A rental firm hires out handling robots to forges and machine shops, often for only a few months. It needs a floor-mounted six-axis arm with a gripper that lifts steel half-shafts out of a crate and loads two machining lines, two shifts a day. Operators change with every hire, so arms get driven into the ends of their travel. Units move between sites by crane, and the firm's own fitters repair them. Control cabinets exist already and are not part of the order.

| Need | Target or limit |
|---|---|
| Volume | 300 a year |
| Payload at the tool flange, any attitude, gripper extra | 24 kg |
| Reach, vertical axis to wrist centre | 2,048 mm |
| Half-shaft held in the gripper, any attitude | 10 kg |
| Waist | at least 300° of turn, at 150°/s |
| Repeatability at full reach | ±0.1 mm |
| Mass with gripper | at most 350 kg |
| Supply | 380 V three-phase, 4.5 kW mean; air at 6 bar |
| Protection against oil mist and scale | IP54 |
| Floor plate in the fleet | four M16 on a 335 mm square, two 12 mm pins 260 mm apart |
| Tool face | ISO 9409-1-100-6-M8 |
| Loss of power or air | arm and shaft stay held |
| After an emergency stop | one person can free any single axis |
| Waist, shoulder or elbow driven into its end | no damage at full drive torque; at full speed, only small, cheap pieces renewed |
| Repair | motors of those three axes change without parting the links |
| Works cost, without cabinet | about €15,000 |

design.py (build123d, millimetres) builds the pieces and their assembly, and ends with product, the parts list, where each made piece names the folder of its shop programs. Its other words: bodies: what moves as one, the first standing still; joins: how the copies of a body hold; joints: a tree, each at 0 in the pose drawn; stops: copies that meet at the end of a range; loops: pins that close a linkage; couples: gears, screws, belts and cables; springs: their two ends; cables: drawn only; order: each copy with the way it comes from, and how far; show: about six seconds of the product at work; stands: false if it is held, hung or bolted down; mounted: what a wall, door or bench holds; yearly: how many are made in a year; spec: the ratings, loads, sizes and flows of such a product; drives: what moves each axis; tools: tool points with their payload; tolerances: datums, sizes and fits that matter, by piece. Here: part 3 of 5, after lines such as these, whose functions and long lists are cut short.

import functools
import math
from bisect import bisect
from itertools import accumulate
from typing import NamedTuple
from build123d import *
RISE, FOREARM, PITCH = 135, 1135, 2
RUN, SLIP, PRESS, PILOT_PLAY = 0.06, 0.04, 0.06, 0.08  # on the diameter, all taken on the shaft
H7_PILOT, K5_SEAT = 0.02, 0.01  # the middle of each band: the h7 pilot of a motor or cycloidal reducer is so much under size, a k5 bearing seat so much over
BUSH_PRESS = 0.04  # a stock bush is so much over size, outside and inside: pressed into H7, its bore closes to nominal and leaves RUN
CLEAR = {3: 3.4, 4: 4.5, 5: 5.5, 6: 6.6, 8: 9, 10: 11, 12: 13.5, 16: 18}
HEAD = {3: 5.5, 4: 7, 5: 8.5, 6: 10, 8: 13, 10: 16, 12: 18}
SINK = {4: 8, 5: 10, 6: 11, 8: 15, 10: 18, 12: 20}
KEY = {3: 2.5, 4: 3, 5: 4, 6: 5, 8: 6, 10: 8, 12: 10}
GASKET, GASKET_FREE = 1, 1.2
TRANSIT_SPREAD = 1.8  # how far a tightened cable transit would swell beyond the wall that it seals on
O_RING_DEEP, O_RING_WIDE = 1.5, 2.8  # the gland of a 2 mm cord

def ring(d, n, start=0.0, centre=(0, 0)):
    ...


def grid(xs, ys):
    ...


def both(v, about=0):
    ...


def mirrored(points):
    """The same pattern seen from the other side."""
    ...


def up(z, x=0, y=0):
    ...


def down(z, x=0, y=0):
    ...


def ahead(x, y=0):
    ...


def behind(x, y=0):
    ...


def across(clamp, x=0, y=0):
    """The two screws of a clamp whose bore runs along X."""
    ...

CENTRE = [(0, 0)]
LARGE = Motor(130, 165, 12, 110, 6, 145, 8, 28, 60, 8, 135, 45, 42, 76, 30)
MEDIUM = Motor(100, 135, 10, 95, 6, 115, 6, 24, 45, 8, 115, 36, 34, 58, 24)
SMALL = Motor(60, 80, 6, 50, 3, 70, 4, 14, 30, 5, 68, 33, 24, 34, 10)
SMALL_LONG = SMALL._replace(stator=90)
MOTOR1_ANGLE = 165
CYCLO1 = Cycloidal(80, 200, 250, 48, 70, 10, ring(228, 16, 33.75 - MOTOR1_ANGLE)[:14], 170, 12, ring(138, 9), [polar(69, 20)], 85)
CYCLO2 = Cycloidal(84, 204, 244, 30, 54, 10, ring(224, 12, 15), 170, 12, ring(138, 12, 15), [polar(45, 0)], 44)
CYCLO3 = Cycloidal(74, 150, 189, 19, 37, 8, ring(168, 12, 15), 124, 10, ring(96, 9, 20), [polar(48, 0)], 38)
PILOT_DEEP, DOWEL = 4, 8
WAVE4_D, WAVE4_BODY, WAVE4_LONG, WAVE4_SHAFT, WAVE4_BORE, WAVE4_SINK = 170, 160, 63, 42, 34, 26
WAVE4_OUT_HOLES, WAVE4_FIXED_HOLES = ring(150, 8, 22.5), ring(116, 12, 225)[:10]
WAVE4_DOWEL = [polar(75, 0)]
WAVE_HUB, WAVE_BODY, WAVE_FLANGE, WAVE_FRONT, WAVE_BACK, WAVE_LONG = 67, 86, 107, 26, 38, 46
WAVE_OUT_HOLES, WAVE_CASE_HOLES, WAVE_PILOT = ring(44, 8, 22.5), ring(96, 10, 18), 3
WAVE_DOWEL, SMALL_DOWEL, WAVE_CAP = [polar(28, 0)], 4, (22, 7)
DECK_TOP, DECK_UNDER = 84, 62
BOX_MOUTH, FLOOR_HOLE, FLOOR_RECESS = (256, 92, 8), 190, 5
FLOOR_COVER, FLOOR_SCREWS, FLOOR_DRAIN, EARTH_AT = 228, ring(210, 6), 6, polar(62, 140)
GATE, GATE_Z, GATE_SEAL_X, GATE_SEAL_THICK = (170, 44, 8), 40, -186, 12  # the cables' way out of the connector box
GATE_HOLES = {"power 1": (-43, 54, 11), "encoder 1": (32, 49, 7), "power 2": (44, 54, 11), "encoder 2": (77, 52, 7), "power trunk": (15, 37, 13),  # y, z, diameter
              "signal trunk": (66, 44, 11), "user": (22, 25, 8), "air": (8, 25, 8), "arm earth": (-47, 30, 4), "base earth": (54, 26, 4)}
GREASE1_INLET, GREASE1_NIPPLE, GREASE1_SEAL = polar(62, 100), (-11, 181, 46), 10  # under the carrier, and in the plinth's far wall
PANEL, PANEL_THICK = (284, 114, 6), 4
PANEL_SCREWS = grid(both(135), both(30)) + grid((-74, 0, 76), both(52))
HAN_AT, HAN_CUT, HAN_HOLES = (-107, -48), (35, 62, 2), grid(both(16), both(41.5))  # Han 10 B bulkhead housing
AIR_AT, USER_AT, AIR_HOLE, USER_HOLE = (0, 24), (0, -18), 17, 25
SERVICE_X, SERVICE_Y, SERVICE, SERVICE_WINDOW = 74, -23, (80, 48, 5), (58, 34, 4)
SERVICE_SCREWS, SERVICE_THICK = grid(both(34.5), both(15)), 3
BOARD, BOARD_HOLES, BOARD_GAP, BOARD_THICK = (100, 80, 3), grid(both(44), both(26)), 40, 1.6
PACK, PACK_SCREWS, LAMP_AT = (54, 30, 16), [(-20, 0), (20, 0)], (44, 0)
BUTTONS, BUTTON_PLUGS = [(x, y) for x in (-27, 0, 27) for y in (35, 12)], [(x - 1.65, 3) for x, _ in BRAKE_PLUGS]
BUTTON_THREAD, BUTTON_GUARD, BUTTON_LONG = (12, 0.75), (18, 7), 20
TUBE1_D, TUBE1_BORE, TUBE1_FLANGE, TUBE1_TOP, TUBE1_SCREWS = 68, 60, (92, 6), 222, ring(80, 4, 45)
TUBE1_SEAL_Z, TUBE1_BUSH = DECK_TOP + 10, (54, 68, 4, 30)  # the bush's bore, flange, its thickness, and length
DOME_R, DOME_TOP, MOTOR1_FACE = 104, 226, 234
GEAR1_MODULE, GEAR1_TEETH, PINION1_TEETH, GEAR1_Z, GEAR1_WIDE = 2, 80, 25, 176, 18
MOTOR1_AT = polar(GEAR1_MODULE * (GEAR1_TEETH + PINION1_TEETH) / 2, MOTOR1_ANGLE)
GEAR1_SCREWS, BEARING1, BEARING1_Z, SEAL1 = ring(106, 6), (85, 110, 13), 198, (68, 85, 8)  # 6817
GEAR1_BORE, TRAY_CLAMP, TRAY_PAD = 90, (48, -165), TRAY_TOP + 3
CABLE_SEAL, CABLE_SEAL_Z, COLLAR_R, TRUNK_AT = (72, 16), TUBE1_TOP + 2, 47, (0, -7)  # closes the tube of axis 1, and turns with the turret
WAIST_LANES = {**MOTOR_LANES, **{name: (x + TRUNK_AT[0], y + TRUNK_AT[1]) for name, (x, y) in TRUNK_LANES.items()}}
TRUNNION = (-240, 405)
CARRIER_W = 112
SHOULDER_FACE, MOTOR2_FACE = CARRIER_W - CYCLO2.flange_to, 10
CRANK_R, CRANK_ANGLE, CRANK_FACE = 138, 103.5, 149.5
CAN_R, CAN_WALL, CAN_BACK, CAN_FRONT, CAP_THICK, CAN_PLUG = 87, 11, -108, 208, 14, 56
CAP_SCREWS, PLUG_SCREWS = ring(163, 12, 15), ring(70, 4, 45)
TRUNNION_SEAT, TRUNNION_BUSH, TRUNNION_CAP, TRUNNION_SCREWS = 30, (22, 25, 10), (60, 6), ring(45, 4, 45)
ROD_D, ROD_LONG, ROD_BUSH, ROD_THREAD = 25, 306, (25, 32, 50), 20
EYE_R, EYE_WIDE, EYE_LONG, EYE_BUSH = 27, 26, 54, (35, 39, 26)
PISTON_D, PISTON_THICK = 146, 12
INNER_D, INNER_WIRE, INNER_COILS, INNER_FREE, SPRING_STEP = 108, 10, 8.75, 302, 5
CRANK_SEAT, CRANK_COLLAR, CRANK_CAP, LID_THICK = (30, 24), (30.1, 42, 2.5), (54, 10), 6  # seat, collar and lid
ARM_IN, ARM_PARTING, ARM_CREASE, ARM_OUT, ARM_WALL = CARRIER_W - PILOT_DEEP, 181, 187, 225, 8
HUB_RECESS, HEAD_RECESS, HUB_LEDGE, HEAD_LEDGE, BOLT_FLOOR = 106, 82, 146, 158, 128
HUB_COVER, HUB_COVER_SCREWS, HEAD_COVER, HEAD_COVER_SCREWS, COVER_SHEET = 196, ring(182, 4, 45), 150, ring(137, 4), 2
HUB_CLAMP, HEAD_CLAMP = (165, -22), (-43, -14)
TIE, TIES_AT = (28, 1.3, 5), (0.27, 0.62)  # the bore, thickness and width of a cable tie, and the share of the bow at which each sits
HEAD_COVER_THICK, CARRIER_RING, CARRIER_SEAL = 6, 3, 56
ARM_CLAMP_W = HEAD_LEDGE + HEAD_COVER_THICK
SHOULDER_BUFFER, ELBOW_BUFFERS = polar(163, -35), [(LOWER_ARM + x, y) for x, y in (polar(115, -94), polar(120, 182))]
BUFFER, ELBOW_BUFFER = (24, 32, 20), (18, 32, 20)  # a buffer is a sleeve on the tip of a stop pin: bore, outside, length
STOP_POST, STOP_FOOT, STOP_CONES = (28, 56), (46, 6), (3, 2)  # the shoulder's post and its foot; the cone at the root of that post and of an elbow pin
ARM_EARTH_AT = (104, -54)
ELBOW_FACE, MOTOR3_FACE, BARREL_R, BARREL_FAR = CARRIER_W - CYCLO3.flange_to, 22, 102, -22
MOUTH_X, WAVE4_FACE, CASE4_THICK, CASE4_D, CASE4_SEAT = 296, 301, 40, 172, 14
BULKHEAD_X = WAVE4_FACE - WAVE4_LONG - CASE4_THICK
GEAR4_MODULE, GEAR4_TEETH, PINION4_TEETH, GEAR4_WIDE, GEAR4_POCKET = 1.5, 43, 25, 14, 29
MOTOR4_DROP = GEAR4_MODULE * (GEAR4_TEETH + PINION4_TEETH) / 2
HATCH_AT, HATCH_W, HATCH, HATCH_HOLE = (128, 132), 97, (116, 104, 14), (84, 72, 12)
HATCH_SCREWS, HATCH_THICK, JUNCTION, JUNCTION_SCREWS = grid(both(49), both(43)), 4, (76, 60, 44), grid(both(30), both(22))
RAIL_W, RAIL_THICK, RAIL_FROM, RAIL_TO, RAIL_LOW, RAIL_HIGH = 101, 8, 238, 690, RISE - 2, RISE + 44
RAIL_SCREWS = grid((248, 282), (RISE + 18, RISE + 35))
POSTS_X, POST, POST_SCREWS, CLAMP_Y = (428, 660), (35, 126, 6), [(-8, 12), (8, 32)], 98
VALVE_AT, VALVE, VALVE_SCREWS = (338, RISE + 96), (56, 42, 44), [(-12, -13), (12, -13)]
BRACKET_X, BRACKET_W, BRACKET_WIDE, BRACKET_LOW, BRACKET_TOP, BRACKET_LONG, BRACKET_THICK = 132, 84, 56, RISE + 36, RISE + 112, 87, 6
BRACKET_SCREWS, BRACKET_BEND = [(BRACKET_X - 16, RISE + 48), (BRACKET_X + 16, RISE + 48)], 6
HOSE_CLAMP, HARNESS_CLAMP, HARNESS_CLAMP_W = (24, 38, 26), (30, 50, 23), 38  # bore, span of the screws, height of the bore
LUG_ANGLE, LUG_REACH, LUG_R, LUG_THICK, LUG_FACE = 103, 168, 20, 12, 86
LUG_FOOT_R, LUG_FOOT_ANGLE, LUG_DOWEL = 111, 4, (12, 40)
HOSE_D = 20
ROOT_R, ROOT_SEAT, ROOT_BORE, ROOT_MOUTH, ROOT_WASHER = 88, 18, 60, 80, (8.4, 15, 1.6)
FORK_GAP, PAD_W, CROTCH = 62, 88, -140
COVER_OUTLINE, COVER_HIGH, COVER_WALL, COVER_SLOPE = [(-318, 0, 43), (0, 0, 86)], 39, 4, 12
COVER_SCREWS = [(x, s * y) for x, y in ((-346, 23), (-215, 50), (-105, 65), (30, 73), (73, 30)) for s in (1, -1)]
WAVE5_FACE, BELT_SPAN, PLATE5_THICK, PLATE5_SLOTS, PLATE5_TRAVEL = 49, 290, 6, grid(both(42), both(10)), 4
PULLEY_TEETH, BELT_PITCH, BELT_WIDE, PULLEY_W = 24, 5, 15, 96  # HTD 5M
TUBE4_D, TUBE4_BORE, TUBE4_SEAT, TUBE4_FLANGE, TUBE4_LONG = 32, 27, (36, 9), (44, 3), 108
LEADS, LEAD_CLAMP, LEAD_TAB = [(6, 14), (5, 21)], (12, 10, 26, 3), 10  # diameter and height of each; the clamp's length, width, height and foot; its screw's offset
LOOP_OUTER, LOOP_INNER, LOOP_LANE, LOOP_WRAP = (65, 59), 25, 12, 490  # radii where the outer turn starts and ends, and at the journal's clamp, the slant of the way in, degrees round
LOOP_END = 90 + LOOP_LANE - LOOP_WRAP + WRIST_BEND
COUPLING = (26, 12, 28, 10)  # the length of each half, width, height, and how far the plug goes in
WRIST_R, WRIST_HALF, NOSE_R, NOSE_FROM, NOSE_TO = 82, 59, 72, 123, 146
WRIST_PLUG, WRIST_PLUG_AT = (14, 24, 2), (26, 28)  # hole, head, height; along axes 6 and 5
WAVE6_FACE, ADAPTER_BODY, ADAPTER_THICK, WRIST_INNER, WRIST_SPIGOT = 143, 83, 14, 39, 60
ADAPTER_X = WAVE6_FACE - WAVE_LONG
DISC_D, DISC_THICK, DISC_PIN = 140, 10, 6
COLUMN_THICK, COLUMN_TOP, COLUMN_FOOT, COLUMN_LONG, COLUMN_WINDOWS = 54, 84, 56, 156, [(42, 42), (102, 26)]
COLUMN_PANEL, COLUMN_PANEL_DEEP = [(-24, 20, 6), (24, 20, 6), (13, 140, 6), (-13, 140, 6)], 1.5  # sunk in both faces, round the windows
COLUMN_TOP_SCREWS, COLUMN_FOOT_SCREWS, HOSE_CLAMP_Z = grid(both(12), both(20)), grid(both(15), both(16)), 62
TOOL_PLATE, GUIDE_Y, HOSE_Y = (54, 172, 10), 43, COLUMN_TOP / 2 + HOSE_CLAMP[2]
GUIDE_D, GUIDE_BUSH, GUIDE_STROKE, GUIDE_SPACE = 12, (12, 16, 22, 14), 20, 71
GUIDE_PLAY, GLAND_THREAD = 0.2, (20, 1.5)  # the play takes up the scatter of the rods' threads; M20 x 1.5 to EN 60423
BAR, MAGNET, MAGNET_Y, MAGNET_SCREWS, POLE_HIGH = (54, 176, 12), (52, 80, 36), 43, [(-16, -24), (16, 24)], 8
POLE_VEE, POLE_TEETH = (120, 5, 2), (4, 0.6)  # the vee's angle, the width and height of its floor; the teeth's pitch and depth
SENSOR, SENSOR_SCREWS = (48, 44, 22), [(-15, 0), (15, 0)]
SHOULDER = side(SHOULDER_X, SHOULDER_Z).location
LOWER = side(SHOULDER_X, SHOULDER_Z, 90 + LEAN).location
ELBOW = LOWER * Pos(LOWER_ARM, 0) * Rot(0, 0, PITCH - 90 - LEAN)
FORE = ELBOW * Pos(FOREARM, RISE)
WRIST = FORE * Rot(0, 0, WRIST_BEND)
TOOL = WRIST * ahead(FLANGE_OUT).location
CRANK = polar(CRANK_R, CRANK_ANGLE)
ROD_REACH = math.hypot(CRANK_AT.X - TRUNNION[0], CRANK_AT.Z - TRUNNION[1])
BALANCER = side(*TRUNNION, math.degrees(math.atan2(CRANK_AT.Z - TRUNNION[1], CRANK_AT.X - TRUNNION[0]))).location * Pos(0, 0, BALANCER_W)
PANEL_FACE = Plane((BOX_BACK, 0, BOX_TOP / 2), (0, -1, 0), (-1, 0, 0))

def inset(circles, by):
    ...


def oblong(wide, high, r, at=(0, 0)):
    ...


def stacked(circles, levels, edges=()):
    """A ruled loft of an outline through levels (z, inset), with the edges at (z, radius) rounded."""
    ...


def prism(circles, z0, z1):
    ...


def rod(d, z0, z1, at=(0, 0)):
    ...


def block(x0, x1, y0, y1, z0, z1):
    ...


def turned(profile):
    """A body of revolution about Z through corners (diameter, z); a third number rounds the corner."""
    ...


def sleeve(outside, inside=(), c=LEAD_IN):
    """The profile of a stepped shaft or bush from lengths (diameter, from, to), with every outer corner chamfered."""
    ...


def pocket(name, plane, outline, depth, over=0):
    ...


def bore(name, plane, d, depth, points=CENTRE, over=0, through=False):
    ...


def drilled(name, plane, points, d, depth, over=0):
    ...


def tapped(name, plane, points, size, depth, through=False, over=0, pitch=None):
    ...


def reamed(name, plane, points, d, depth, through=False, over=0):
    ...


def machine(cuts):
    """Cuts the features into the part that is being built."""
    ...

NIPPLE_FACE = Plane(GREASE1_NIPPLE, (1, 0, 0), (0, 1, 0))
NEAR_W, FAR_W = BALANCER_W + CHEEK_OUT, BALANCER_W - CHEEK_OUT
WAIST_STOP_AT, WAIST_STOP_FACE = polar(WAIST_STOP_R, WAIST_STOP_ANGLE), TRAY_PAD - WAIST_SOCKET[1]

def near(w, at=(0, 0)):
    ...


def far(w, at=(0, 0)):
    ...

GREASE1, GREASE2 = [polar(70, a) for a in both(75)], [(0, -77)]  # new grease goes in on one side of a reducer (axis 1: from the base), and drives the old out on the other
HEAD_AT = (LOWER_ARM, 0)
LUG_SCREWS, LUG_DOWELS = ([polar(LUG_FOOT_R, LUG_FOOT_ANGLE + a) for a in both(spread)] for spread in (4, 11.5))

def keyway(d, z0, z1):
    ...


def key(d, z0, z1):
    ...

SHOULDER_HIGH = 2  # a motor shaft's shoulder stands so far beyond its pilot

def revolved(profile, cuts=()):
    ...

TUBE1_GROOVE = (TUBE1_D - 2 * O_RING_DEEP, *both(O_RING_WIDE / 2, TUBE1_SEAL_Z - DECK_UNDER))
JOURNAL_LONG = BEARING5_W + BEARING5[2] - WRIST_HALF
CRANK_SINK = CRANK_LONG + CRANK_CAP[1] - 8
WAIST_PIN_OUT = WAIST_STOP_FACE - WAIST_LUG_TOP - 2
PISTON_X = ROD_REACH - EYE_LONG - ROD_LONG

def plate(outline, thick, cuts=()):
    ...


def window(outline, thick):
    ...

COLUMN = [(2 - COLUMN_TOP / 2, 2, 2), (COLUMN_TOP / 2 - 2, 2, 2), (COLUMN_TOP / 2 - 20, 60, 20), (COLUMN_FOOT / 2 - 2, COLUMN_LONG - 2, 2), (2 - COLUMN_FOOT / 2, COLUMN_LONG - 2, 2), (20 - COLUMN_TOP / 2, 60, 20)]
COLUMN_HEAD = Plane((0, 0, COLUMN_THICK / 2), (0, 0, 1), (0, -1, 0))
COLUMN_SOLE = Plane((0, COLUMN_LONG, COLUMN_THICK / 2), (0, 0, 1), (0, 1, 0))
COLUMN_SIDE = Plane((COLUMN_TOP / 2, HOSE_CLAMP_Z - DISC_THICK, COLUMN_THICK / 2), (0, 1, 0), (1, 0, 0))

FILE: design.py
COLUMN_CUTS = [
    *[bore("window", up(COLUMN_THICK), d, COLUMN_THICK, [(0, y)], through=True) for y, d in COLUMN_WINDOWS],
    *[pocket("panel", face, COLUMN_PANEL, COLUMN_PANEL_DEEP) for face in (up(COLUMN_THICK), Plane((0, 0, 0), (-1, 0, 0), (0, 0, -1)))],
    tapped("disc", COLUMN_HEAD, COLUMN_TOP_SCREWS, 6, 14),
    tapped("plate", COLUMN_SOLE, COLUMN_FOOT_SCREWS, 6, 12),
    tapped("hose clamp", COLUMN_SIDE, across(HOSE_CLAMP), 5, 12),
]


def make_spacer_column():
    return plate(COLUMN, COLUMN_THICK, COLUMN_CUTS)


TOOL_PLATE_OUTLINE, GUIDES = oblong(*TOOL_PLATE[:2], 4), [(0, y) for y in both(GUIDE_Y)]
TOOL_PLATE_CUTS = [
    drilled("column screws", up(TOOL_PLATE[2]), COLUMN_FOOT_SCREWS, CLEAR[6], TOOL_PLATE[2]),
    reamed("guide bushes", up(TOOL_PLATE[2]), GUIDES, GUIDE_BUSH[1], TOOL_PLATE[2], True),
    tapped("conduit gland", up(TOOL_PLATE[2]), [(0, HOSE_Y)], GLAND_THREAD[0], TOOL_PLATE[2], True, pitch=GLAND_THREAD[1]),
]


def make_guide_plate():
    return plate(TOOL_PLATE_OUTLINE, TOOL_PLATE[2], TOOL_PLATE_CUTS)


BAR_OUTLINE = oblong(*BAR[:2], 3)
BAR_END = Plane((0, BAR[1] / 2, BAR[2] / 2), (1, 0, 0), (0, 1, 0))
BAR_SCREWS = [(x, y + at) for at in both(MAGNET_Y) for x, y in MAGNET_SCREWS]
BAR_CUTS = [tapped("guide rods", up(BAR[2]), GUIDES, 8, BAR[2], True), drilled("magnet screws", up(BAR[2]), BAR_SCREWS, CLEAR[6], BAR[2]), tapped("sensor", BAR_END, SENSOR_SCREWS, 4, 10)]


def make_magnet_bar():
    return plate(BAR_OUTLINE, BAR[2], BAR_CUTS)


def shifted(points, x=0, y=0):
    return [(p[0] + x, p[1] + y) for p in points]


class Sheet(NamedTuple):
    outline: list
    thick: float
    cuts: list


def sheet(outline, thick, holes=(), taps=(), windows=()):
    """holes: (points, diameter); taps: (points, thread)."""
    return Sheet(outline, thick, [*(drilled("holes", up(thick), at, d, thick) for at, d in holes), *(tapped("threads", up(thick), at, m, thick, True) for at, m in taps), *(window(w, thick) for w in windows)])


def clamp_ring(c):
    """Spreads the load of a carrier's screws over the aluminium."""
    circle, wide = 2 * math.hypot(*c.carrier_holes[0]), SINK[c.carrier_screw] + 2
    return sheet([(0, 0, (circle + wide) / 2)], CARRIER_RING, [(c.carrier_holes, CLEAR[c.carrier_screw]), (CENTRE, circle - wide)])


HAN_SCREWS = [p for x in HAN_AT for p in shifted(HAN_HOLES, x)]
RAIL = [(RAIL_FROM + 4, RAIL_LOW + 4, 4), (RAIL_TO - 4, RAIL_LOW + 4, 4), (RAIL_TO - 4, RAIL_HIGH - 4, 4), (VALVE_AT[0] + 26, RAIL_HIGH + 6, -6), (VALVE_AT[0] + 16, VALVE_AT[1] - 9, 4),
        (VALVE_AT[0] - 16, VALVE_AT[1] - 9, 4), (VALVE_AT[0] - 26, RAIL_HIGH + 6, -6), (RAIL_FROM + 4, RAIL_HIGH - 4, 4)]
SHEETS = {
    "Floor cover": sheet([(0, 0, FLOOR_COVER / 2)], COVER_SHEET, [(FLOOR_SCREWS, CLEAR[4]), (CENTRE, FLOOR_DRAIN)]),
    "Connector panel": sheet(oblong(*PANEL), PANEL_THICK,
                             [(PANEL_SCREWS, CLEAR[4]), ([AIR_AT], AIR_HOLE), ([USER_AT], USER_HOLE), (shifted([LAMP_AT], SERVICE_X), 4), (shifted(BUTTONS, SERVICE_X), BUTTON_THREAD[0] + 0.3)],
                             [(HAN_SCREWS + shifted(SERVICE_SCREWS, SERVICE_X, SERVICE_Y), 4), (shifted(BOARD_HOLES, SERVICE_X), 3)],
                             [*(oblong(*HAN_CUT, (x, 0)) for x in HAN_AT), oblong(*SERVICE_WINDOW, (SERVICE_X, SERVICE_Y))]),
    "Panel gasket": sheet(oblong(*PANEL), GASKET_FREE, [(PANEL_SCREWS, CLEAR[4])], windows=[oblong(*BOX_MOUTH)]),
    "Service cover": sheet(oblong(*SERVICE), SERVICE_THICK, [(SERVICE_SCREWS, CLEAR[4]), (PACK_SCREWS, CLEAR[3])]),
    "Service gasket": sheet(oblong(*SERVICE), GASKET_FREE, [(SERVICE_SCREWS, CLEAR[4])], windows=[oblong(*SERVICE_WINDOW)]),
    "Hub clamp ring": clamp_ring(CYCLO2),
    "Head clamp ring": clamp_ring(CYCLO3),
    "Hub cover": sheet([(0, 0, HUB_COVER / 2)], COVER_SHEET, [(HUB_COVER_SCREWS, CLEAR[4]), (CENTRE, 35)]),
    "Head cover": sheet([(0, 0, HEAD_COVER / 2)], HEAD_COVER_THICK, [(HEAD_COVER_SCREWS, CLEAR[4])], [(across(HARNESS_CLAMP, *HEAD_CLAMP), 5)]),
    "Balancer lid": sheet([(0, 0, CAN_PLUG / 2 + 14)], LID_THICK, [(PLUG_SCREWS, CLEAR[4])], [(CENTRE, 10)]),  # takes the breather, or the jack screw
    "Elbow hatch": sheet(oblong(*HATCH), HATCH_THICK, [(HATCH_SCREWS, CLEAR[4])], [(JUNCTION_SCREWS, 4)], [oblong(44, 32, 8)]),
    "Hatch gasket": sheet(oblong(*HATCH), GASKET_FREE, [(HATCH_SCREWS, CLEAR[4])], windows=[oblong(*HATCH_HOLE)]),
    "Cover gasket": sheet(COVER_OUTLINE, GASKET_FREE, [(COVER_SCREWS, CLEAR[4])],
                          windows=[[(-333, 10, 10), (-333, -10, 10), (-314, -25, 8), (0, 0, 71), (-314, 25, 8)]]),
    "Elbow stop lug": Sheet([(LUG_REACH, 0, LUG_R), *((*p, 12) for p in LUG_DOWELS[::-1])], LUG_THICK,
                            [drilled("eye", up(LUG_THICK), [(LUG_REACH, 0)], 18, LUG_THICK), drilled("screws", up(LUG_THICK), LUG_SCREWS, CLEAR[8], LUG_THICK),
                             reamed("dowels", up(LUG_THICK), LUG_DOWELS, LUG_DOWEL[0], LUG_THICK, True)]),
    "Conduit rail": sheet(RAIL, RAIL_THICK, [(RAIL_SCREWS, CLEAR[6]), (shifted(VALVE_SCREWS, *VALVE_AT), CLEAR[5])], [([p for x in POSTS_X for p in shifted(POST_SCREWS, x, RAIL_LOW)], 5)]),
    "Conduit post": sheet(oblong(*POST[:2], 3, (0, POST[1] / 2)), POST[2], [(POST_SCREWS, CLEAR[5])], [(across(HOSE_CLAMP, 0, CLAMP_Y), 5)]),
}


def make_floor_cover():
    return plate(*SHEETS["Floor cover"])


def make_connector_panel():
    return plate(*SHEETS["Connector panel"])


def make_panel_gasket():
    return plate(*SHEETS["Panel gasket"])


def make_service_cover():
    return plate(*SHEETS["Service cover"])


def make_service_gasket():
    return plate(*SHEETS["Service gasket"])


def make_hub_clamp_ring():
    return plate(*SHEETS["Hub clamp ring"])


def make_head_clamp_ring():
    return plate(*SHEETS["Head clamp ring"])


def make_hub_cover():
    return plate(*SHEETS["Hub cover"])

def make_head_cover():
    return plate(*SHEETS["Head cover"])


def make_balancer_lid():
    return plate(*SHEETS["Balancer lid"])


def make_elbow_hatch():
    return plate(*SHEETS["Elbow hatch"])


def make_hatch_gasket():
    return plate(*SHEETS["Hatch gasket"])


def make_cover_gasket():
    return plate(*SHEETS["Cover gasket"])


def make_elbow_stop_lug():
    return plate(*SHEETS["Elbow stop lug"])


def make_conduit_rail():
    return plate(*SHEETS["Conduit rail"])


def make_conduit_post():
    return plate(*SHEETS["Conduit post"])


BRACKET_ROOF = Plane((BRACKET_X, BRACKET_TOP, HARNESS_CLAMP_W), (1, 0, 0), (0, 1, 0))
BRACKET_THREADS = tapped("clamp", BRACKET_ROOF, across(HARNESS_CLAMP), 5, BRACKET_THICK, True)


def make_harness_bracket():
    t, r, outer = BRACKET_THICK, BRACKET_BEND, BRACKET_W + BRACKET_THICK
    with BuildPart() as bracket:
        with BuildSketch(ahead(BRACKET_X - BRACKET_WIDE / 2)) as angle:
            Polygon((BRACKET_LOW, BRACKET_W), (BRACKET_TOP - t, BRACKET_W), (BRACKET_TOP - t, outer - BRACKET_LONG), (BRACKET_TOP, outer - BRACKET_LONG), (BRACKET_TOP, outer), (BRACKET_LOW, outer), align=None)
            fillet(angle.vertices().sort_by_distance((BRACKET_TOP, outer, 0))[0], r + t)
            fillet(angle.vertices().sort_by_distance((BRACKET_TOP - t, BRACKET_W, 0))[0], r)
        extrude(amount=BRACKET_WIDE, dir=(1, 0, 0))
        machine([drilled("screws", up(outer), BRACKET_SCREWS, CLEAR[6], t), BRACKET_THREADS])
    return bracket.part


def make_brake_release_board():
    return plate(oblong(*BOARD), BOARD_THICK, [drilled("screws", up(BOARD_THICK), BOARD_HOLES, 3.2, BOARD_THICK)])


# ---------------------------------------------------------------- bought units
def fused(*shapes, less=()):
    with BuildPart() as piece:
        add(list(shapes))
        if less:
            add(list(less), mode=Mode.SUBTRACT)
    return piece.part


def hexagon(across, z0, z1):
    return Solid.extrude(Face(Wire.make_polygon([(*p, z0) for p in ring(across / math.cos(math.pi / 6), 6)])), (0, 0, z1 - z0))


def holes(points, d, z0, z1):
    return [rod(d, z0, z1, p) for p in points]


def motor_frame(m, z0, z1, less=0):
    """The square housing, with grooves along its corners for the key."""
    return (prism(oblong(m.frame - less, m.frame - less, 3), z0, z1) & rod(m.corner - less, z0, z1)).cut(*holes(m.holes, HEAD[m.screw] + 5, z0, z1), *holes(ring(m.pcd + 14, 4, 45), HEAD[m.screw] + 12, z0, z1))


def motor_stator(m):
    """The flange lies on z = 0, and the shaft points up."""
    flange = prism(oblong(m.frame, m.frame, 3), -m.flange, 0) & rod(m.corner, -m.flange, 0)
    groove = [turned([(m.pilot - 3, 1.6), (m.pilot + 1, 1.6), (m.pilot + 1, 4.4), (m.pilot - 3, 4.4)])] if not m.built_in else []
    journal = m.shaft + 6 + RUN
    return fused(flange, motor_frame(m, -m.stator, -m.flange), turned(sleeve([(m.pilot - (SLIP if m.built_in else H7_PILOT), 0, m.pilot_high)])),
                 less=[rod(journal, -m.stator, m.pilot_high), rod(m.rotor + 1.2, 0.12 * m.stator - m.stator, -0.2 * m.stator), *holes(m.holes, CLEAR[m.screw], -m.flange, 0), *groove])


def motor_rotor(m):
    shoulder = m.pilot_high + SHOULDER_HIGH
    return fused(turned(sleeve([(m.shaft / 2, 8 - m.length, -m.stator - m.brake + 4), (m.shaft + 6, -m.stator - m.brake + 4, 0.12 * m.stator - m.stator + 0.1), (m.rotor, 0.12 * m.stator - m.stator + 0.1, -0.2 * m.stator - 0.1),
                                (m.shaft + 6, -0.2 * m.stator - 0.1, shoulder), (m.shaft - 0.02, shoulder, m.shaft_long)])),
                 key(m.shaft, shoulder + 3, m.shaft_long - 2), less=[rod(m.shaft_tap, m.shaft_long - 2.5 * m.shaft_tap, m.shaft_long)])


def motor_brake(m):
    top = -m.stator
    return fused(motor_frame(m, top - m.brake, top, 3), less=[rod(m.shaft + 8, top - m.brake + 3, top), rod(m.shaft / 2 + 2, top - m.brake, top)])


def motor_encoder(m):
    top, d = -m.stator - m.brake, 0.76 * m.frame
    return fused(turned([(0, -m.length), (d - 3, -m.length, m.frame / 20), (d, top), (0, top)]), block(0, d / 2 + 2, -0.6 * m.plug, 0.6 * m.plug, 5 - m.length, top), less=[rod(m.shaft / 2 + 2, 7 - m.length, top)])


def motor_plug(m):
    """Stands on z = 0; the lead leaves toward +Y."""
    d = m.plug
    return fused(rod(d, 0, 0.5 * d), stacked(oblong(d, 1.2 * d, d / 5, (0, 0.1 * d)), [(0.3 * d, 0), (1.2 * d, 0)], [(1.2 * d, d / 8)]), Plane((0, 0, 0.75 * d), (1, 0, 0), (0, 1, 0)).location * rod(0.7 * d, 0, 1.1 * d))


def plug_sites(m):
    """Power and brake, then encoder."""
    if m.built_in:
        return [down(-m.length, -4, y).location * Rot(0, 0, -90) for y in both(8)]
    return [Plane((x, 0, z), (0, 0, -1 if m is LARGE else 1), (1, 0, 0)).location for x, z in ((m.frame / 2 - 1.5, -m.stator - m.brake / 2), (0.38 * m.frame + 2, -m.length + m.encoder / 2 + 1))]


def cyclo_case(c):
    """The carrier's face lies on z = 0, and the input side is below."""
    rib = (-0.62 * c.length, -0.38 * c.length)
    outside = [(c.body - H7_PILOT, -c.length, -c.flange_to), (c.flange, -c.flange_to, -c.flange_from), (c.body, -c.flange_from, -2 * PILOT_DEEP)]
    inside = [(c.bore + 2, -c.length, 3 - c.length), (c.carrier, 3 - c.length, rib[0]), (c.carrier - 14 + RUN, *rib), (c.carrier, rib[1], -2 * PILOT_DEEP)]
    groove = turned([(d, -c.flange_to - z) for d, z in ((c.body - 3, 3.6), (c.body + 1, 3.6), (c.body + 1, 6.4), (c.body - 3, 6.4))])
    return fused(turned(sleeve(outside, inside, 0.8)), less=[groove, *holes(c.case_holes, CLEAR[c.case_screw], -c.flange_to, -c.flange_from)])


def cyclo_carrier(c):
    rib = (-0.62 * c.length - 0.05, -0.38 * c.length + 0.05)
    outside = [(c.carrier - PILOT_PLAY, 4 - c.length, rib[0]), (c.carrier - 14, *rib), (c.carrier - PILOT_PLAY, rib[1], 0)]
    inside = [(c.bore + RUN, 4 - c.length, -30), (TUBE1_D + 0.2, -30, 0)] if c is CYCLO1 else [(c.bore, 4 - c.length, 0)]
    grease_way = holes(mirrored([GREASE1_INLET]), 6, -c.length, 0) if c is CYCLO1 else []
    return fused(turned(sleeve(outside, inside, 0.8)), less=[*holes(c.carrier_holes, c.carrier_screw, -2 * c.carrier_screw, 0), *holes(c.dowel, DOWEL, -10, 0), *grease_way])


def cyclo_sleeve():
    """The hollow input of reducer 1, drawn upright on the base."""
    foot = DECK_TOP - PILOT_DEEP + 30.1
    outside = [(CYCLO1.bore, foot, GEAR1_Z - 10), (118, GEAR1_Z - 10, GEAR1_Z), (GEAR1_BORE - SLIP, GEAR1_Z, BEARING1_Z), (BEARING1[0] + K5_SEAT, BEARING1_Z, BEARING1_Z + BEARING1[2])]
    return fused(turned(sleeve(outside, [(TUBE1_D + 4, foot, BEARING1_Z + BEARING1[2])], 0.3)), less=holes(GEAR1_SCREWS, 6, GEAR1_Z - 10, GEAR1_Z))


INPUT_NOSE = 22


def cyclo_input(c, m):
    """The input gear on its motor's shaft, in the motor's coordinates."""
    start, end = m.pilot_high + SHOULDER_HIGH, m.shaft_long + 0.5
    return fused(turned(sleeve([(c.bore - 2, start, m.shaft_long + INPUT_NOSE)], [(m.shaft, start, end), (CLEAR[8], end, m.shaft_long + INPUT_NOSE)])), less=[keyway(m.shaft, start, end)])


def wave4_output():
    return fused(turned(sleeve([(WAVE4_D - PILOT_PLAY, -30, 0)], [(136, -30, -20), (130, -20, -12), (136, -12, -3), (TUBE4_SEAT[0], -3, 0)], 0.3)), turned([(TUBE4_SEAT[0], -TUBE4_SEAT[1]), (46, -TUBE4_SEAT[1]), (46, -2), (TUBE4_SEAT[0], -2)]),
                 less=[*holes(WAVE4_OUT_HOLES, 8, -18, 0), *holes(WAVE4_FIXED_HOLES, SINK[6], -3, 0), *holes(WAVE4_DOWEL, DOWEL, -10, 0)])


def wave4_case():
    outside = [(WAVE4_BODY - PILOT_PLAY, -WAVE4_LONG, -30.5), (136 - RUN, -30.5, -20.05), (130 - RUN, -20.05, -11.95), (136 - RUN, -11.95, -4)]
    return fused(turned(sleeve(outside, [(48 + RUN, -WAVE4_LONG, -55), (96, -55, -34), (48 + RUN, -34, -4)])),
                 less=[*holes(WAVE4_FIXED_HOLES, CLEAR[6], -WAVE4_LONG, 0), *holes(WAVE4_FIXED_HOLES, SINK[6], -WAVE4_SINK, 0)])


GEAR4_Z = BULKHEAD_X + SMALL.shaft_long - GEAR4_WIDE - WAVE4_FACE
CIRCLIP = (39.5, 52, 1.75)  # DIN 471, 42


def wave4_input():
    clip = GEAR4_Z - CIRCLIP[2] - 0.05
    outside = [(WAVE4_SHAFT - 0.02, GEAR4_Z - 4, clip), (CIRCLIP[0], clip, GEAR4_Z), (WAVE4_SHAFT - 0.02, GEAR4_Z, GEAR4_Z + GEAR4_WIDE), (48, GEAR4_Z + GEAR4_WIDE, -54.9), (94, -54.9, -34.1), (48, -34.1, -TUBE4_SEAT[1] - 1)]
    return fused(turned(sleeve(outside, c=0.2)), key(WAVE4_SHAFT, GEAR4_Z + 1, GEAR4_Z + GEAR4_WIDE), less=[rod(WAVE4_BORE, GEAR4_Z - 4, 0)])


def wave_case():
    outside = [(WAVE_HUB - SLIP, -WAVE_LONG, -WAVE_BACK), (WAVE_FLANGE, -WAVE_BACK, -WAVE_FRONT), (WAVE_BODY - SLIP, -WAVE_FRONT, -6)]
    return fused(turned(sleeve(outside, [(26 + RUN, -WAVE_LONG, -43), (60, -43, -24), (WAVE_HUB + RUN, -24, -18), (76, -18, -11), (WAVE_HUB + RUN, -11, -6)])), less=holes(WAVE_CASE_HOLES, CLEAR[5], -WAVE_BACK, -WAVE_FRONT))


def wave_output():
    outside = [(59, -42, -22), (WAVE_HUB - SLIP, -22, -17.95), (76 - RUN, -17.95, -11.05), (WAVE_HUB - SLIP, -11.05, 0)]
    return fused(turned(sleeve(outside, [(56, -42, -29.4), (50, -29.4, -21), (WAVE_CAP[0], -21, 0)], 0.3)), less=[*holes(WAVE_OUT_HOLES, 8, -17, 0), *holes(WAVE_DOWEL, SMALL_DOWEL, -5, 0)])


def wave5_input():
    neck, end = WAVE5_FACE - PULLEY_W, WAVE5_FACE - PULLEY_W - 22
    return fused(turned(sleeve([(SMALL.shaft - 0.02, end, neck), (26, neck, -42.9), (55.8, -42.9, -29.5)], c=0.3)), key(SMALL.shaft, end + 2, neck - 2))


def wave6_input():
    start = ADAPTER_X - ADAPTER_THICK + SMALL.pilot_high + SHOULDER_HIGH - WAVE6_FACE
    return fused(turned(sleeve([(26, start, -42.9), (55.8, -42.9, -29.5)], [(SMALL.shaft, start, -29.5)], 0.3)), less=[keyway(SMALL.shaft, start, -29.5)])


PULLEY_D, PULLEY_HUB = PULLEY_TEETH * BELT_PITCH / math.pi - 1.14, 7


def pulley():
    top = PULLEY_HUB + BELT_WIDE + 2
    return fused(turned(sleeve([(28, 0, PULLEY_HUB), (42, PULLEY_HUB, PULLEY_HUB + 1), (PULLEY_D, PULLEY_HUB + 1, top), (42, top, top + 1)], [(SMALL.shaft, 0, top + 1)], 0.2)),
                 less=[*holes(ring(PULLEY_D - 1.1, PULLEY_TEETH), 3.2, PULLEY_HUB + 1, top), keyway(SMALL.shaft, 0, top + 1), Plane((0, 0, PULLEY_HUB / 2), (1, 0, 0), (0, 1, 0)).location * rod(4, 0, 15)])


def belt():
    inner = [(-BELT_SPAN, 0, PULLEY_D / 2 + 0.02), (0, 0, PULLEY_D / 2 + 0.02)]
    return fused(prism(inset(inner, -1.7), 0, BELT_WIDE), less=[prism(inner, 0, BELT_WIDE)])


def race(size, outer):
    d, outside, wide = size
    middle = (d + outside) / 2
    if outer:
        return revolved(sleeve([(outside, 0, wide)], [(middle + RUN, 0, 0.3 * wide), (middle + 4 + RUN, 0.3 * wide, 0.7 * wide), (middle + RUN, 0.7 * wide, wide)], 0.3))
    return revolved(sleeve([(middle, 0, 0.3 * wide + 0.03), (middle + 4, 0.3 * wide + 0.03, 0.7 * wide - 0.03), (middle, 0.7 * wide - 0.03, wide)], [(d, 0, wide)], 0.3))


def bush(size):
    return revolved(sleeve([(size[1] + BUSH_PRESS, 0, size[2])], [(size[0] + BUSH_PRESS, 0, size[2])], 0.3))


def washer(d, outside, thick):
    return revolved([(d, 0), (outside, 0), (outside, thick), (d, thick)])


def sealing_cap():
    """A steel cup in a rubber skin, which shuts a gear's grease in."""
    d, wide = WAVE_CAP
    return revolved([(d - 3, 0), (d - 1, 0), (d + 0.2, 0.8), (d + 0.2, wide), (0, wide), (0, wide - 1.5), (d - 3, wide - 1.5)])


def cable_seal():
    """Split, so that leads with plugs go in; its own screws spread it against the bore and grip each cable."""
    return fused(turned(sleeve([(CABLE_SEAL[0] + 2 * TRANSIT_SPREAD, 0, CABLE_SEAL[1])])), less=[rod(GATE_HOLES[name][2], 0, CABLE_SEAL[1], at) for name, at in WAIST_LANES.items()])


def gate_seal():
    """The same in the gate: it holds the harness on the base's side, and keeps the connector box dry."""
    return fused(prism(inset(oblong(*GATE, (0, GATE_Z)), -TRANSIT_SPREAD), 0, GATE_SEAL_THICK), less=[rod(d, 0, GATE_SEAL_THICK, (y, z)) for y, z, d in GATE_HOLES.values()])


def circlip():
    return fused(washer(*CIRCLIP), less=[block(-CIRCLIP[1], 0, -2, 2, 0, CIRCLIP[2])])


def lip_seal(size):
    d, outside, wide = size
    return revolved([(d - 0.4, wide / 2), (d + 2, 0), (outside - 1, 0), (outside + 0.1, 0.8), (outside + 0.1, wide), (outside - 2.5, wide), (outside - 2.5, 1.5), (d + 3.5, 1.5), (d + 2, wide - 1)])


def o_ring(d, cord=2):
    with BuildPart() as seal:
        Torus((d + cord) / 2, cord / 2)
    return seal.part


def guide_bush():
    d, outside, flange, long = GUIDE_BUSH
    return revolved(sleeve([(outside + BUSH_PRESS, -TOOL_PLATE[2], 0), (flange, 0, long)], [(d + BUSH_PRESS, -TOOL_PLATE[2], long)], 0.3))


def buffer(size=BUFFER):
    d, outside, long = size
    return revolved([(d - 0.4, 0), (outside, 0), (outside, long, 2), (d - 0.4, long)])


def cap_screw(size, long):
    head, tip = HEAD[size], min(0.6, 0.12 * size)
    return fused(turned([(0, -long), (size - 2 * tip, -long), (size, tip - long), (size, 0), (head, 0), (head, 0.9 * size), (head - 0.2 * size, size), (0, size)]), less=[hexagon(KEY[size], 0.45 * size, size)])


def root_screw():
    """With its hardened washer captive; the washer's underside lies on z = 0."""
    return fused(Pos(0, 0, ROOT_WASHER[2]) * cap_screw(8, 35), rod(ROOT_WASHER[1], 0, ROOT_WASHER[2]))


def button_screw(size, long):
    head, high = 1.9 * size, 0.55 * size
    return fused(turned([(0, -long), (size - 0.9, -long), (size, 0.45 - long), (size, 0), (head, 0), (head, 0.15 * high), (0.9 * head, 0.4 * high), (0.8 * size, high), (0, high)]), less=[hexagon(0.6 * size, 0.4 * high, high)])


def set_screw(size, long):
    return fused(turned([(0, -long), (size - 1, -long), (size, 0.5 - long), (size, 0), (0, 0)]), less=[hexagon(size / 2, -0.4 * long, 0)])


def diamond_pin(head, long, shank=DOWEL):
    """Round where it is pressed in; where it clocks the next piece it slips in, and is relieved along X."""
    deep = 1.25 * shank
    return fused(turned(sleeve([(shank + (0.05 if shank == DOWEL else 0.03), 0, deep), (head - RUN, deep, long)], c=0.1 * head)),
                 less=[Rot(0, 0, a) * block(0.28 * head, head, -head, head, deep, long) for a in (25, -25, 155, -155)])


def lug_dowel():
    return revolved(sleeve([(LUG_DOWEL[0] + 0.03, 0, LUG_DOWEL[1])], c=1))


def grease_nipple():
    """Screwed into the wall from outside; the hose goes on its tail."""
    return fused(rod(6, -24, -10), rod(10, -10, 0), hexagon(14, 0, 5), turned([(0, 5), (5, 5), (5, 9), (6.5, 9), (6.5, 13, 2), (0, 13)]), less=[rod(3, -24, 9)])


def hose_elbow():
    tail = Plane((0, 0, DECK_UNDER - GREASE1_NIPPLE[2]), (1, 0, 0), (0, -1, 0)).location
    return fused(rod(8, -8, 0), hexagon(12, 0, tail.position.Z + 5), tail * rod(6, 0, 14), less=[rod(4, -8, tail.position.Z + 2), tail * rod(3, 0, 14)])


def nut(size, across, high):
    return fused(hexagon(across, 0, high), less=[rod(size, 0, high)])


def lock_nut():
    return fused(hexagon(13, 0, 6.8), rod(12.2, 6.8, 9.2), less=[rod(8, 0, 9.2)])


def screw_plug(head=16, high=4, long=10):
    return fused(turned([(0, -long), (9, -long), (10, 0.5 - long), (10, 0), (head, 0), (head, high, 1), (0, high)]), less=[hexagon(5, high - 4, high)])


def earth_lug():
    """A ring terminal, bent at a right angle."""
    return fused(prism([(0, 0, 5), (9, 0, 3)], 0, 1), rod(6, 0, 12, (9, 0)), less=[rod(5.3, 0, 1)])


def blind_plug():
    d, head, high = WRIST_PLUG
    return revolved([(0, -8), (d - 1, -8), (d + 0.2, -6), (d + 0.2, 0), (head, 0), (head, high, 1.5), (0, high)])


def spacer():
    return fused(hexagon(5.5, 0, BOARD_GAP), rod(3, -PANEL_THICK, 0), less=[rod(3, BOARD_GAP - 9, BOARD_GAP)])


HAN_BEHIND = 22


def han_connector():
    return fused(prism(oblong(43, 93, 4), 0, 4), prism(oblong(43, 72, 5), 4, 28), prism(oblong(33, 60, 2), -HAN_BEHIND, 0),
                 less=[*holes(HAN_HOLES, CLEAR[4], 0, 4), prism(oblong(35, 62, 3), 12, 28), *holes(grid((-8, 0, 8), (-20, -10, 0, 10, 20)), 3, 2, 12)])


def bulkhead(d, thread, inner):
    return fused(hexagon(d + 6, 0, 6), rod(d, 6, 20), rod(thread[0], -16, 0), less=[rod(inner, 6 if inner > 12 else -16, 20)])


def light_pipe():
    tip = 3 - BOARD_GAP - PANEL_THICK
    return revolved([(0, tip), (3, tip), (3, -PANEL_THICK - 1), (3.8, -PANEL_THICK), (3.8, 0), (5.5, 0), (5.5, 1.5, 1), (0, 1.5)])


def release_button():
    """Its face lies sunk in a guard ring, so that only a fingertip presses it."""
    guard, high = BUTTON_GUARD
    return revolved([(0, -BUTTON_LONG), (BUTTON_THREAD[0], -BUTTON_LONG), (BUTTON_THREAD[0], 0), (guard, 0), (guard, high, 1), (guard - 4, high), (guard - 6, 3), (9, 3), (9, high - 2, 1), (0, high - 2)])


def battery_pack():
    return fused(stacked(oblong(*PACK[:2], 4), [(0, 0), (PACK[2], 0)], [(PACK[2], 3)]), less=holes(PACK_SCREWS, 3, 0, 8))


def junction_box():
    return fused(stacked(oblong(*JUNCTION[:2], 6), [(0, 0), (JUNCTION[2], 1)], [(JUNCTION[2], 3)]), less=[*holes(JUNCTION_SCREWS, CLEAR[4], 0, 8), *holes(JUNCTION_SCREWS, 10, 8, JUNCTION[2])])


def valve_box():
    return fused(stacked(oblong(*VALVE[:2], 3), [(-VALVE[2], 0), (0, 0)], [(-VALVE[2], 2)]), less=holes(VALVE_SCREWS, 5, -12, 0))


def pipe_clamp(clamp):
    d, span, high = clamp
    return fused(stacked(oblong(20, span + 14, 3), [(0, 0), (high + d / 2 + 4, 0)], [(high + d / 2 + 4, 2)]),
                 less=[ahead(0).location * rod(d, -11, 11, (0, high)), *holes(across(clamp), CLEAR[5], 0, 60), *holes(across(clamp), SINK[5] - 0.5, 10, 60)])


def screw_foot(long):
    return prism(oblong(long, LEAD_TAB + 5, 2, (0, (LEAD_TAB + 5) / 2)), 0, LEAD_CLAMP[3]) - rod(CLEAR[4], 0, LEAD_CLAMP[3], (0, LEAD_TAB))


def lead_clamp():
    """The leads run along X; the screw that holds it also draws it shut."""
    long, wide, high, _ = LEAD_CLAMP
    return fused(ahead(0).location * prism(oblong(wide, high, 2, (0, high / 2)), *both(long / 2)), screw_foot(long), less=[ahead(0).location * rod(d, *both(long), (0, z)) for d, z in LEADS])


def coupling_shell(x0, x1, less=0, keyed=False):
    _, wide, high, _ = COUPLING
    outline = oblong(wide - less, high - less, 1, (0, high / 2))
    if keyed:
        outline[0] = (wide / 2 - less / 2 - 3.5, high - less / 2 - 3.5, 3.5)
    return ahead(0).location * prism(outline, x0, x1)


def coupling_socket():
    """Screwed down, with its mouth toward +X; one round corner keys the plug."""
    long, _, _, deep = COUPLING
    return fused(coupling_shell(*both(long / 2)), screw_foot(LEAD_CLAMP[0]), less=[coupling_shell(long / 2 - deep, long, 3, True)])


def coupling_plug():
    long, _, _, deep = COUPLING
    return fused(coupling_shell(long / 2, 1.5 * long, 1), coupling_shell(long / 2 - deep + 0.5, long / 2, 3.2, True))


def cable_tie():
    d, thick, wide = TIE
    return fused(washer(d, d + 2 * thick, wide), block(d / 2 + thick / 2, d / 2 + 6, -4, 4, -1, wide + 1))


def tube_bush():
    """Lines the mouth of the tube of axis 1; its throat is rounded."""
    d, flange, thick, long = TUBE1_BUSH
    return revolved([(d, -thick, thick), (flange, -thick), (flange, 0), (TUBE1_BORE + 0.2, 0), (TUBE1_BORE + 0.2, long - 2), (TUBE1_BORE - 1, long), (d, long, 1.5)])


def gland():
    return fused(rod(GLAND_THREAD[0], -TOOL_PLATE[2], 0), hexagon(27, 0, 6), turned([(0, 6), (28, 6), (28, 18, 2), (0, 18)]), less=[rod(14, -TOOL_PLATE[2], 8), rod(HOSE_D + 0.5, 8, 18)])


def magnet():
    return fused(prism(oblong(*MAGNET[:2], 3), 0, MAGNET[2]), less=holes(MAGNET_SCREWS, 6, 0, 12))


def pole_shoes():
    """The vee is serrated across, so that its teeth bite into a shaft that would slide along it."""
    (angle, flat, floor), (pitch, deep) = POLE_VEE, POLE_TEETH
    wide, long, mouth = MAGNET[0] / 2 - 2, MAGNET[1] / 2 - 3, flat / 2 + POLE_HIGH * math.tan(math.radians(angle / 2))
    vee = lambda y, z: Wire.make_polygon([(-flat / 2, y, z), (flat / 2, y, z), (mouth, y, z + POLE_HIGH), (-mouth, y, z + POLE_HIGH)])
    count = math.ceil(2 * long / pitch)
    return fused(block(-wide, wide, -long, long, 0, POLE_HIGH), less=[Solid.make_loft([vee(k * pitch / 2, floor - deep * (k % 2)) for k in range(-count, count + 1)], ruled=True)])


def part_sensor():
    wide, tall, thick = SENSOR
    return fused(prism(oblong(wide, tall, 3, (0, BAR[2] / 2 - tall / 2)), 0, thick), less=[*holes(SENSOR_SCREWS, CLEAR[4], 0, 8), *holes(SENSOR_SCREWS, 8, 8, thick), *holes(grid((-14, 0, 14), [-26]), 9, thick - 3, thick)])


# ---------------------------------------------------------------- where each copy sits, in the order of assembly
PLACES = {}


def fit(name, body, frame, points=CENTRE):
    """Seats copies of a piece on a body, and gives their names."""
    frame, places = getattr(frame, "location", frame) if isinstance(frame, Plane) else frame, PLACES.setdefault(name, [])
    places += [(body, frame * Pos(*p)) for p in points]
    return [f"{name}-{k + 1}" for k in range(len(places) - len(points), len(places))]


def spot(frame, x=0, y=0, z=0):
    return [round(v, 4) for v in (frame * Pos(x, y, z)).position]


def heading(frame, x=0, y=0, z=1):
    return [round(v, 6) for v in ((frame * Pos(x, y, z)).position - frame.position).normalized()]


def put(copies, way=None, travel=60):
    return {"put": copies, **({"from": way, "travel": travel} if way else {})}


def group(name, steps, way, travel):
    return [{"group": name, "steps": steps}, put([f"@{name}"], way, travel)]


def lay(name, body, frame, points=CENTRE, travel=40, way=1):
    """Copies that come in along their own axis."""
    return put(fit(name, body, frame, points), heading(frame, z=way), travel)


def screw_name(size, long, kind="Cap"):
    """All that moves shakes, and some threads run through into grease or the open: thread lock holds and seals them.
    The studs of the rods get it too. The M3 screws at the board go in dry."""
    return f"{kind} screw M{size}x{long}" + ", thread lock" * (size > 3)


def screws(size, long, body, frame, points=CENTRE, kind="Cap"):
    return lay(screw_name(size, long, kind), body, frame, points, long + 15)


def harness_clamp(body, frame, long):
    return [lay("Harness clamp", body, frame), screws(5, long, body, lift(frame, 10), across(HARNESS_CLAMP))]


def footed(name, body, frame):
    return [lay(name, body, frame), screws(4, 12, body, lift(frame, LEAD_CLAMP[3]), [(0, LEAD_TAB)])]


def on(frame, plane):
    return frame * plane.location


def lift(frame, z):
    return frame * Pos(0, 0, z)


def turn(frame, angle):
    return frame * Rot(0, 0, angle)


def flip(frame, z=0):
    return frame * down(z).location


WORLD, MOTORS, JOINS = Pos(), {}, []
MOTOR_NAMES = {LARGE: "Large motor", MEDIUM: "Medium motor", SMALL_LONG: "Wrist motor", SMALL: "Small motor"}


def servo(axis, m, body, frame, phase=0):
    """The steps that give a motor, with the O-ring on its pilot."""
    name = MOTOR_NAMES[m]
    parts = [*fit(f"{name} stator", body, frame), *fit(f"{name} rotor", f"rotor {axis}", turn(frame, phase)), *fit(f"{name} brake", body, frame), *fit(f"{name} encoder", body, frame),
             *(copy for site in plug_sites(m) for copy in fit(f"{name} plug", body, frame * site))]
    MOTORS[axis] = (m, body, frame, parts[:2])
    return [put(parts)] + ([] if m.built_in else [lay(f"O-ring {m.pilot - 3}x2", body, lift(frame, 3))])


def shaft_end(m, body, frame):
    end = lift(frame, m.shaft_long + 0.5)
    return [lay("Large end washer", body, end), screws(8, 20, body, lift(end, 3))] if m is LARGE else [lay("Small end washer", body, end), screws(5, 12, body, lift(end, 2))]


def cycloidal(axis, c, case, carrier, pinion):
    """Each part is given by its body and its frame."""
    name = f"Reducer {axis}"
    return [put([*fit(f"{name} case", *case), *fit(f"{name} carrier", *carrier), *fit(f"{name} input", *pinion)]),
            lay(f"O-ring {c.body - 3}x2", case[0], lift(case[1], -c.flange_to - 5), way=-1),
            press(lay("Diamond pin 8", carrier[0], turn(carrier[1] * Pos(*c.dowel[0], -10), math.degrees(math.atan2(*c.dowel[0][::-1])))), f"{name} carrier-1")]


def press(step, into, join="press"):
    JOINS.extend([copy, into, join] for copy in step["put"])
    return step


UP, DOWN, NEAR, FAR = [0, 0, 1], [0, 0, -1], [0, -1, 0], [0, 1, 0]
REDUCER1 = on(WORLD, down(DECK_TOP - PILOT_DEEP))
REDUCER2, REDUCER3 = lift(LOWER, CARRIER_W), on(LOWER, up(CARRIER_W, *HEAD_AT))
AXIS4 = on(ELBOW, ahead(0, RISE))
REDUCER4, CASE4_AT = lift(AXIS4, WAVE4_FACE), lift(AXIS4, BULKHEAD_X)
REDUCER5, AXIS6 = flip(FORE, WAVE5_FACE), on(WRIST, ahead(0))
REDUCER6 = lift(AXIS6, WAVE6_FACE)
MOTOR1 = turn(on(WORLD, down(MOTOR1_FACE, *MOTOR1_AT)), -90)
MOTOR2, MOTOR3 = turn(lift(SHOULDER, MOTOR2_FACE), 180), turn(lift(ELBOW, MOTOR3_FACE), 90)
MOTOR4, MOTOR5, MOTOR6 = turn(CASE4_AT * Pos(-MOTOR4_DROP, 0), -90), on(FORE, up(PAD_W, -BELT_SPAN)), turn(lift(AXIS6, ADAPTER_X - ADAPTER_THICK), -90)
EARTH = turn(on(WORLD, down(DECK_UNDER, *EARTH_AT)), -140)
ARM_EARTH, GREASE_ELBOW = turn(on(LOWER, up(ARM_CLAMP_W, *ARM_EARTH_AT)), 180), on(WORLD, down(DECK_UNDER, *GREASE1_INLET))
FAR_FACE, JOURNAL_FACE = flip(FORE, -PAD_W), flip(WRIST, -WRIST_HALF - JOURNAL_LONG - 3)
JOURNAL_CLAMP = turn(JOURNAL_FACE, LOOP_END - 90) * Pos(0, LOOP_INNER)
PINION1_PHASE = 90 - MOTOR1_ANGLE
PANEL_AT = lift(PANEL_FACE.location, GASKET)
PANEL_OUT = lift(PANEL_AT, PANEL_THICK)
BOARD_AT = PANEL_AT * Pos(SERVICE_X, 0, -BOARD_GAP - BOARD_THICK)
CAN_AXIS, HATCH_FACE = on(BALANCER, ahead(0)), on(ELBOW, down(-HATCH_W - GASKET, *HATCH_AT))
JUNCTION_AT = lift(HATCH_FACE, HATCH_THICK)
PLATE_Z = DISC_THICK + COLUMN_LONG
BAR_Z = PLATE_Z + TOOL_PLATE[2] + GUIDE_SPACE
COLUMN_AT = on(TOOL, Plane((-COLUMN_THICK / 2, 0, DISC_THICK), (0, 1, 0), (1, 0, 0)))
SENSOR_AT = on(lift(TOOL, BAR_Z), BAR_END)


def stop_pin(name, sleeve_name, body, frame, tip, travel):
    """A stop pin goes into its socket with the buffer on its tip."""
    pin = fit(name, body, frame)
    return group(pin[0].lower(), [put(pin), press(lay(sleeve_name, body, lift(frame, tip)), pin[0])], heading(frame), travel)


def waist_steps():
    gear_at = turn(lift(WORLD, GEAR1_Z), MOTOR1_ANGLE)
    return [
        put(fit("Base", "base", WORLD)),
        lay(f"O-ring {GREASE1_SEAL}x2", "base", lift(WORLD, DECK_TOP - PILOT_DEEP - O_RING_DEEP / 2), [GREASE1_INLET], 80),
        *group("waist", [
            put(fit("Turret", "turret", WORLD)),
            press(lay("Waist seal", "turret", flip(WORLD, BEARING1_Z + BEARING1[2] + 2 + SEAL1[2]), travel=90), "Turret-1"),
            *group("reducer 1", [
                *cycloidal(1, CYCLO1, ("turret", REDUCER1), ("base", REDUCER1), ("centre gear", turn(WORLD, MOTOR1_ANGLE))),
                lay("Centre gear", "centre gear", gear_at),
                screws(6, 20, "centre gear", lift(gear_at, GEAR1_WIDE - 7), GEAR1_SCREWS),
                put([*fit("Centre bearing inner ring", "centre gear", lift(WORLD, BEARING1_Z)), *fit("Centre bearing outer ring", "turret", lift(WORLD, BEARING1_Z))], UP, 20),
            ], DOWN, 90),
            screws(10, 40, "turret", lift(REDUCER1, -CYCLO1.flange_from), CYCLO1.case_holes),
            *stop_pin("Waist stop pin", "Waist buffer", "turret", on(WORLD, down(WAIST_STOP_FACE, *WAIST_STOP_AT)), WAIST_PIN_OUT, 60),
            lay("Large end washer", "turret", lift(WORLD, TRAY_PAD), [WAIST_STOP_AT]),
            screws(8, 20, "turret", lift(WORLD, TRAY_PAD + 3), [WAIST_STOP_AT]),
            lay("Grease plug", "turret", lift(WORLD, DOME_TOP - 2), GREASE1),
            *harness_clamp("turret", turn(on(WORLD, up(TRAY_PAD, *TRAY_CLAMP)), 90), 20),
        ], UP, 90),
        screws(12, 40, "base", flip(WORLD, DECK_UNDER), CYCLO1.carrier_holes),
        *group("cable tube", [put(fit("Waist cable tube", "base", lift(WORLD, DECK_UNDER))), lay(f"O-ring {TUBE1_GROOVE[0]:g}x2", "base", lift(WORLD, TUBE1_SEAL_Z), travel=150)], DOWN, 240),
        screws(4, 14, "base", flip(WORLD, DECK_UNDER - TUBE1_FLANGE[1]), TUBE1_SCREWS),
        press(lay("Tube bush", "base", lift(WORLD, DECK_UNDER - TUBE1_FLANGE[1]), way=-1), "Waist cable tube-1"),
        lay("Earth lug", "base", EARTH),
        screws(5, 10, "base", lift(EARTH, 1)),
        lay("Grease hose elbow", "base", GREASE_ELBOW, travel=15),
        lay("Waist grease nipple", "base", NIPPLE_FACE.location),
        press(lay("Waist cable seal", "turret", lift(WORLD, CABLE_SEAL_Z)), "Turret-1"),
        *group("motor 1", [
            *servo(1, LARGE, "turret", MOTOR1, PINION1_PHASE),
            lay("Waist pinion", "rotor 1", lift(turn(MOTOR1, PINION1_PHASE), LARGE.pilot_high + SHOULDER_HIGH), travel=60),
            *shaft_end(LARGE, "rotor 1", MOTOR1),
        ], UP, 90),
        screws(8, 25, "turret", flip(MOTOR1, -LARGE.flange), LARGE.holes),
    ]

def shoulder_steps():
    return [
        *group("reducer 2", cycloidal(2, CYCLO2, ("turret", lift(SHOULDER, CARRIER_W)), ("lower arm", REDUCER2), ("rotor 2", MOTOR2)), NEAR, 70),
        screws(10, 40, "turret", lift(SHOULDER, CARRIER_W - CYCLO2.flange_from), CYCLO2.case_holes),
        lay("Grease plug", "turret", flip(SHOULDER, MOTOR2_FACE), GREASE2),
        *group("motor 2", servo(2, LARGE, "turret", MOTOR2), FAR, 150),
        screws(8, 25, "turret", flip(MOTOR2, -LARGE.flange), LARGE.holes),
        screws(8, 40, "rotor 2", lift(MOTOR2, LARGE.shaft_long + INPUT_NOSE)),
        *group("lower arm", [
            put(fit("Lower arm", "lower arm", LOWER)),
            *stop_pin("Shoulder stop post", "Shoulder buffer", "lower arm", on(LOWER, down(ARM_IN, *SHOULDER_BUFFER)), STOP_POST[1], 80),
            lay(f"O-ring {CARRIER_SEAL}x2", "lower arm", flip(LOWER, CARRIER_W + O_RING_DEEP / 2), [(0, 0), HEAD_AT]),
            *[step for at in ELBOW_BUFFERS for step in stop_pin("Elbow stop pin", "Elbow buffer", "lower arm", on(LOWER, down(ARM_IN, *at)), 0, 65)],
        ], NEAR, 20),
        lay("Hub clamp ring", "lower arm", lift(LOWER, BOLT_FLOOR), travel=100),
        screws(12, 35, "lower arm", lift(LOWER, BOLT_FLOOR + CARRIER_RING), CYCLO2.carrier_holes),
        lay("Hub grease cap", "lower arm", lift(LOWER, BOLT_FLOOR)),
        lay("Hub cover", "lower arm", lift(LOWER, HUB_LEDGE), travel=85),
        screws(4, 10, "lower arm", lift(LOWER, HUB_LEDGE + COVER_SHEET), HUB_COVER_SCREWS, "Button"),
        lay("Earth lug", "lower arm", ARM_EARTH, travel=70),
        screws(5, 10, "lower arm", lift(ARM_EARTH, 1)),
    ]


def balancer_steps():
    sides, piston = [BALANCER, flip(BALANCER)], lift(CAN_AXIS, PISTON_X)
    eye, crank = BALANCER * Pos(ROD_REACH, 0, -EYE_WIDE / 2), on(LOWER, up(CRANK_FACE, *CRANK))
    forward, backward = heading(CAN_AXIS), heading(CAN_AXIS, z=-1)
    return [
        lay("Crank collar", "lower arm", crank, travel=80),
        *group("balancer", [
            put(fit("Balancer housing", "balancer", BALANCER)),
            *[press(lay("Trunnion bush", "balancer", lift(frame, CAN_R + 1 - TRUNNION_BUSH[2])), "Balancer housing-1") for frame in sides],
            *group("piston", [
                put(fit("Balancer rod", "balancer rod", piston)),
                lay("Balancer piston", "balancer rod", piston, way=-1),
                lay("Piston nut", "balancer rod", flip(piston, -PISTON_THICK)),
            ], forward, 300),
            lay("Balancer spring", "balancer", piston, travel=340),
            lay("Inner balancer spring", "balancer", lift(piston, SPRING_STEP), travel=340),
            *group("balancer cap", [
                put(fit("Balancer cap", "balancer", lift(CAN_AXIS, CAN_FRONT))),
                press(lay("Rod bush", "balancer", lift(CAN_AXIS, CAN_FRONT + CAP_THICK - ROD_BUSH[2]), travel=55), "Balancer cap-1"),
            ], forward, 190),
            screws(6, 25, "balancer", lift(CAN_AXIS, CAN_FRONT + CAP_THICK - 4), CAP_SCREWS),
            *group("rod eye", [put(fit("Rod eye", "balancer rod", eye)), press(lay("Eye bush", "balancer rod", eye), "Rod eye-1")], forward, 40),
            lay("Balancer lid", "balancer", on(BALANCER, behind(CAN_BACK))),
            screws(4, 12, "balancer", on(BALANCER, behind(CAN_BACK - LID_THICK)), PLUG_SCREWS, "Button"),
            lay("Breather", "balancer", on(BALANCER, behind(CAN_BACK - LID_THICK))),
        ], backward, 480),
        *[step for frame in (on(WORLD, near(NEAR_W, TRUNNION)), on(WORLD, far(FAR_W, TRUNNION)))
          for step in (lay("Trunnion pin", "turret", frame, travel=35), screws(5, 16, "turret", lift(frame, TRUNNION_CAP[1]), TRUNNION_SCREWS, "Button"))],
        press(lay("Crank pin", "lower arm", crank, travel=50), "Lower arm-1"),
        screws(8, 70, "lower arm", lift(crank, CRANK_SINK)),
    ]
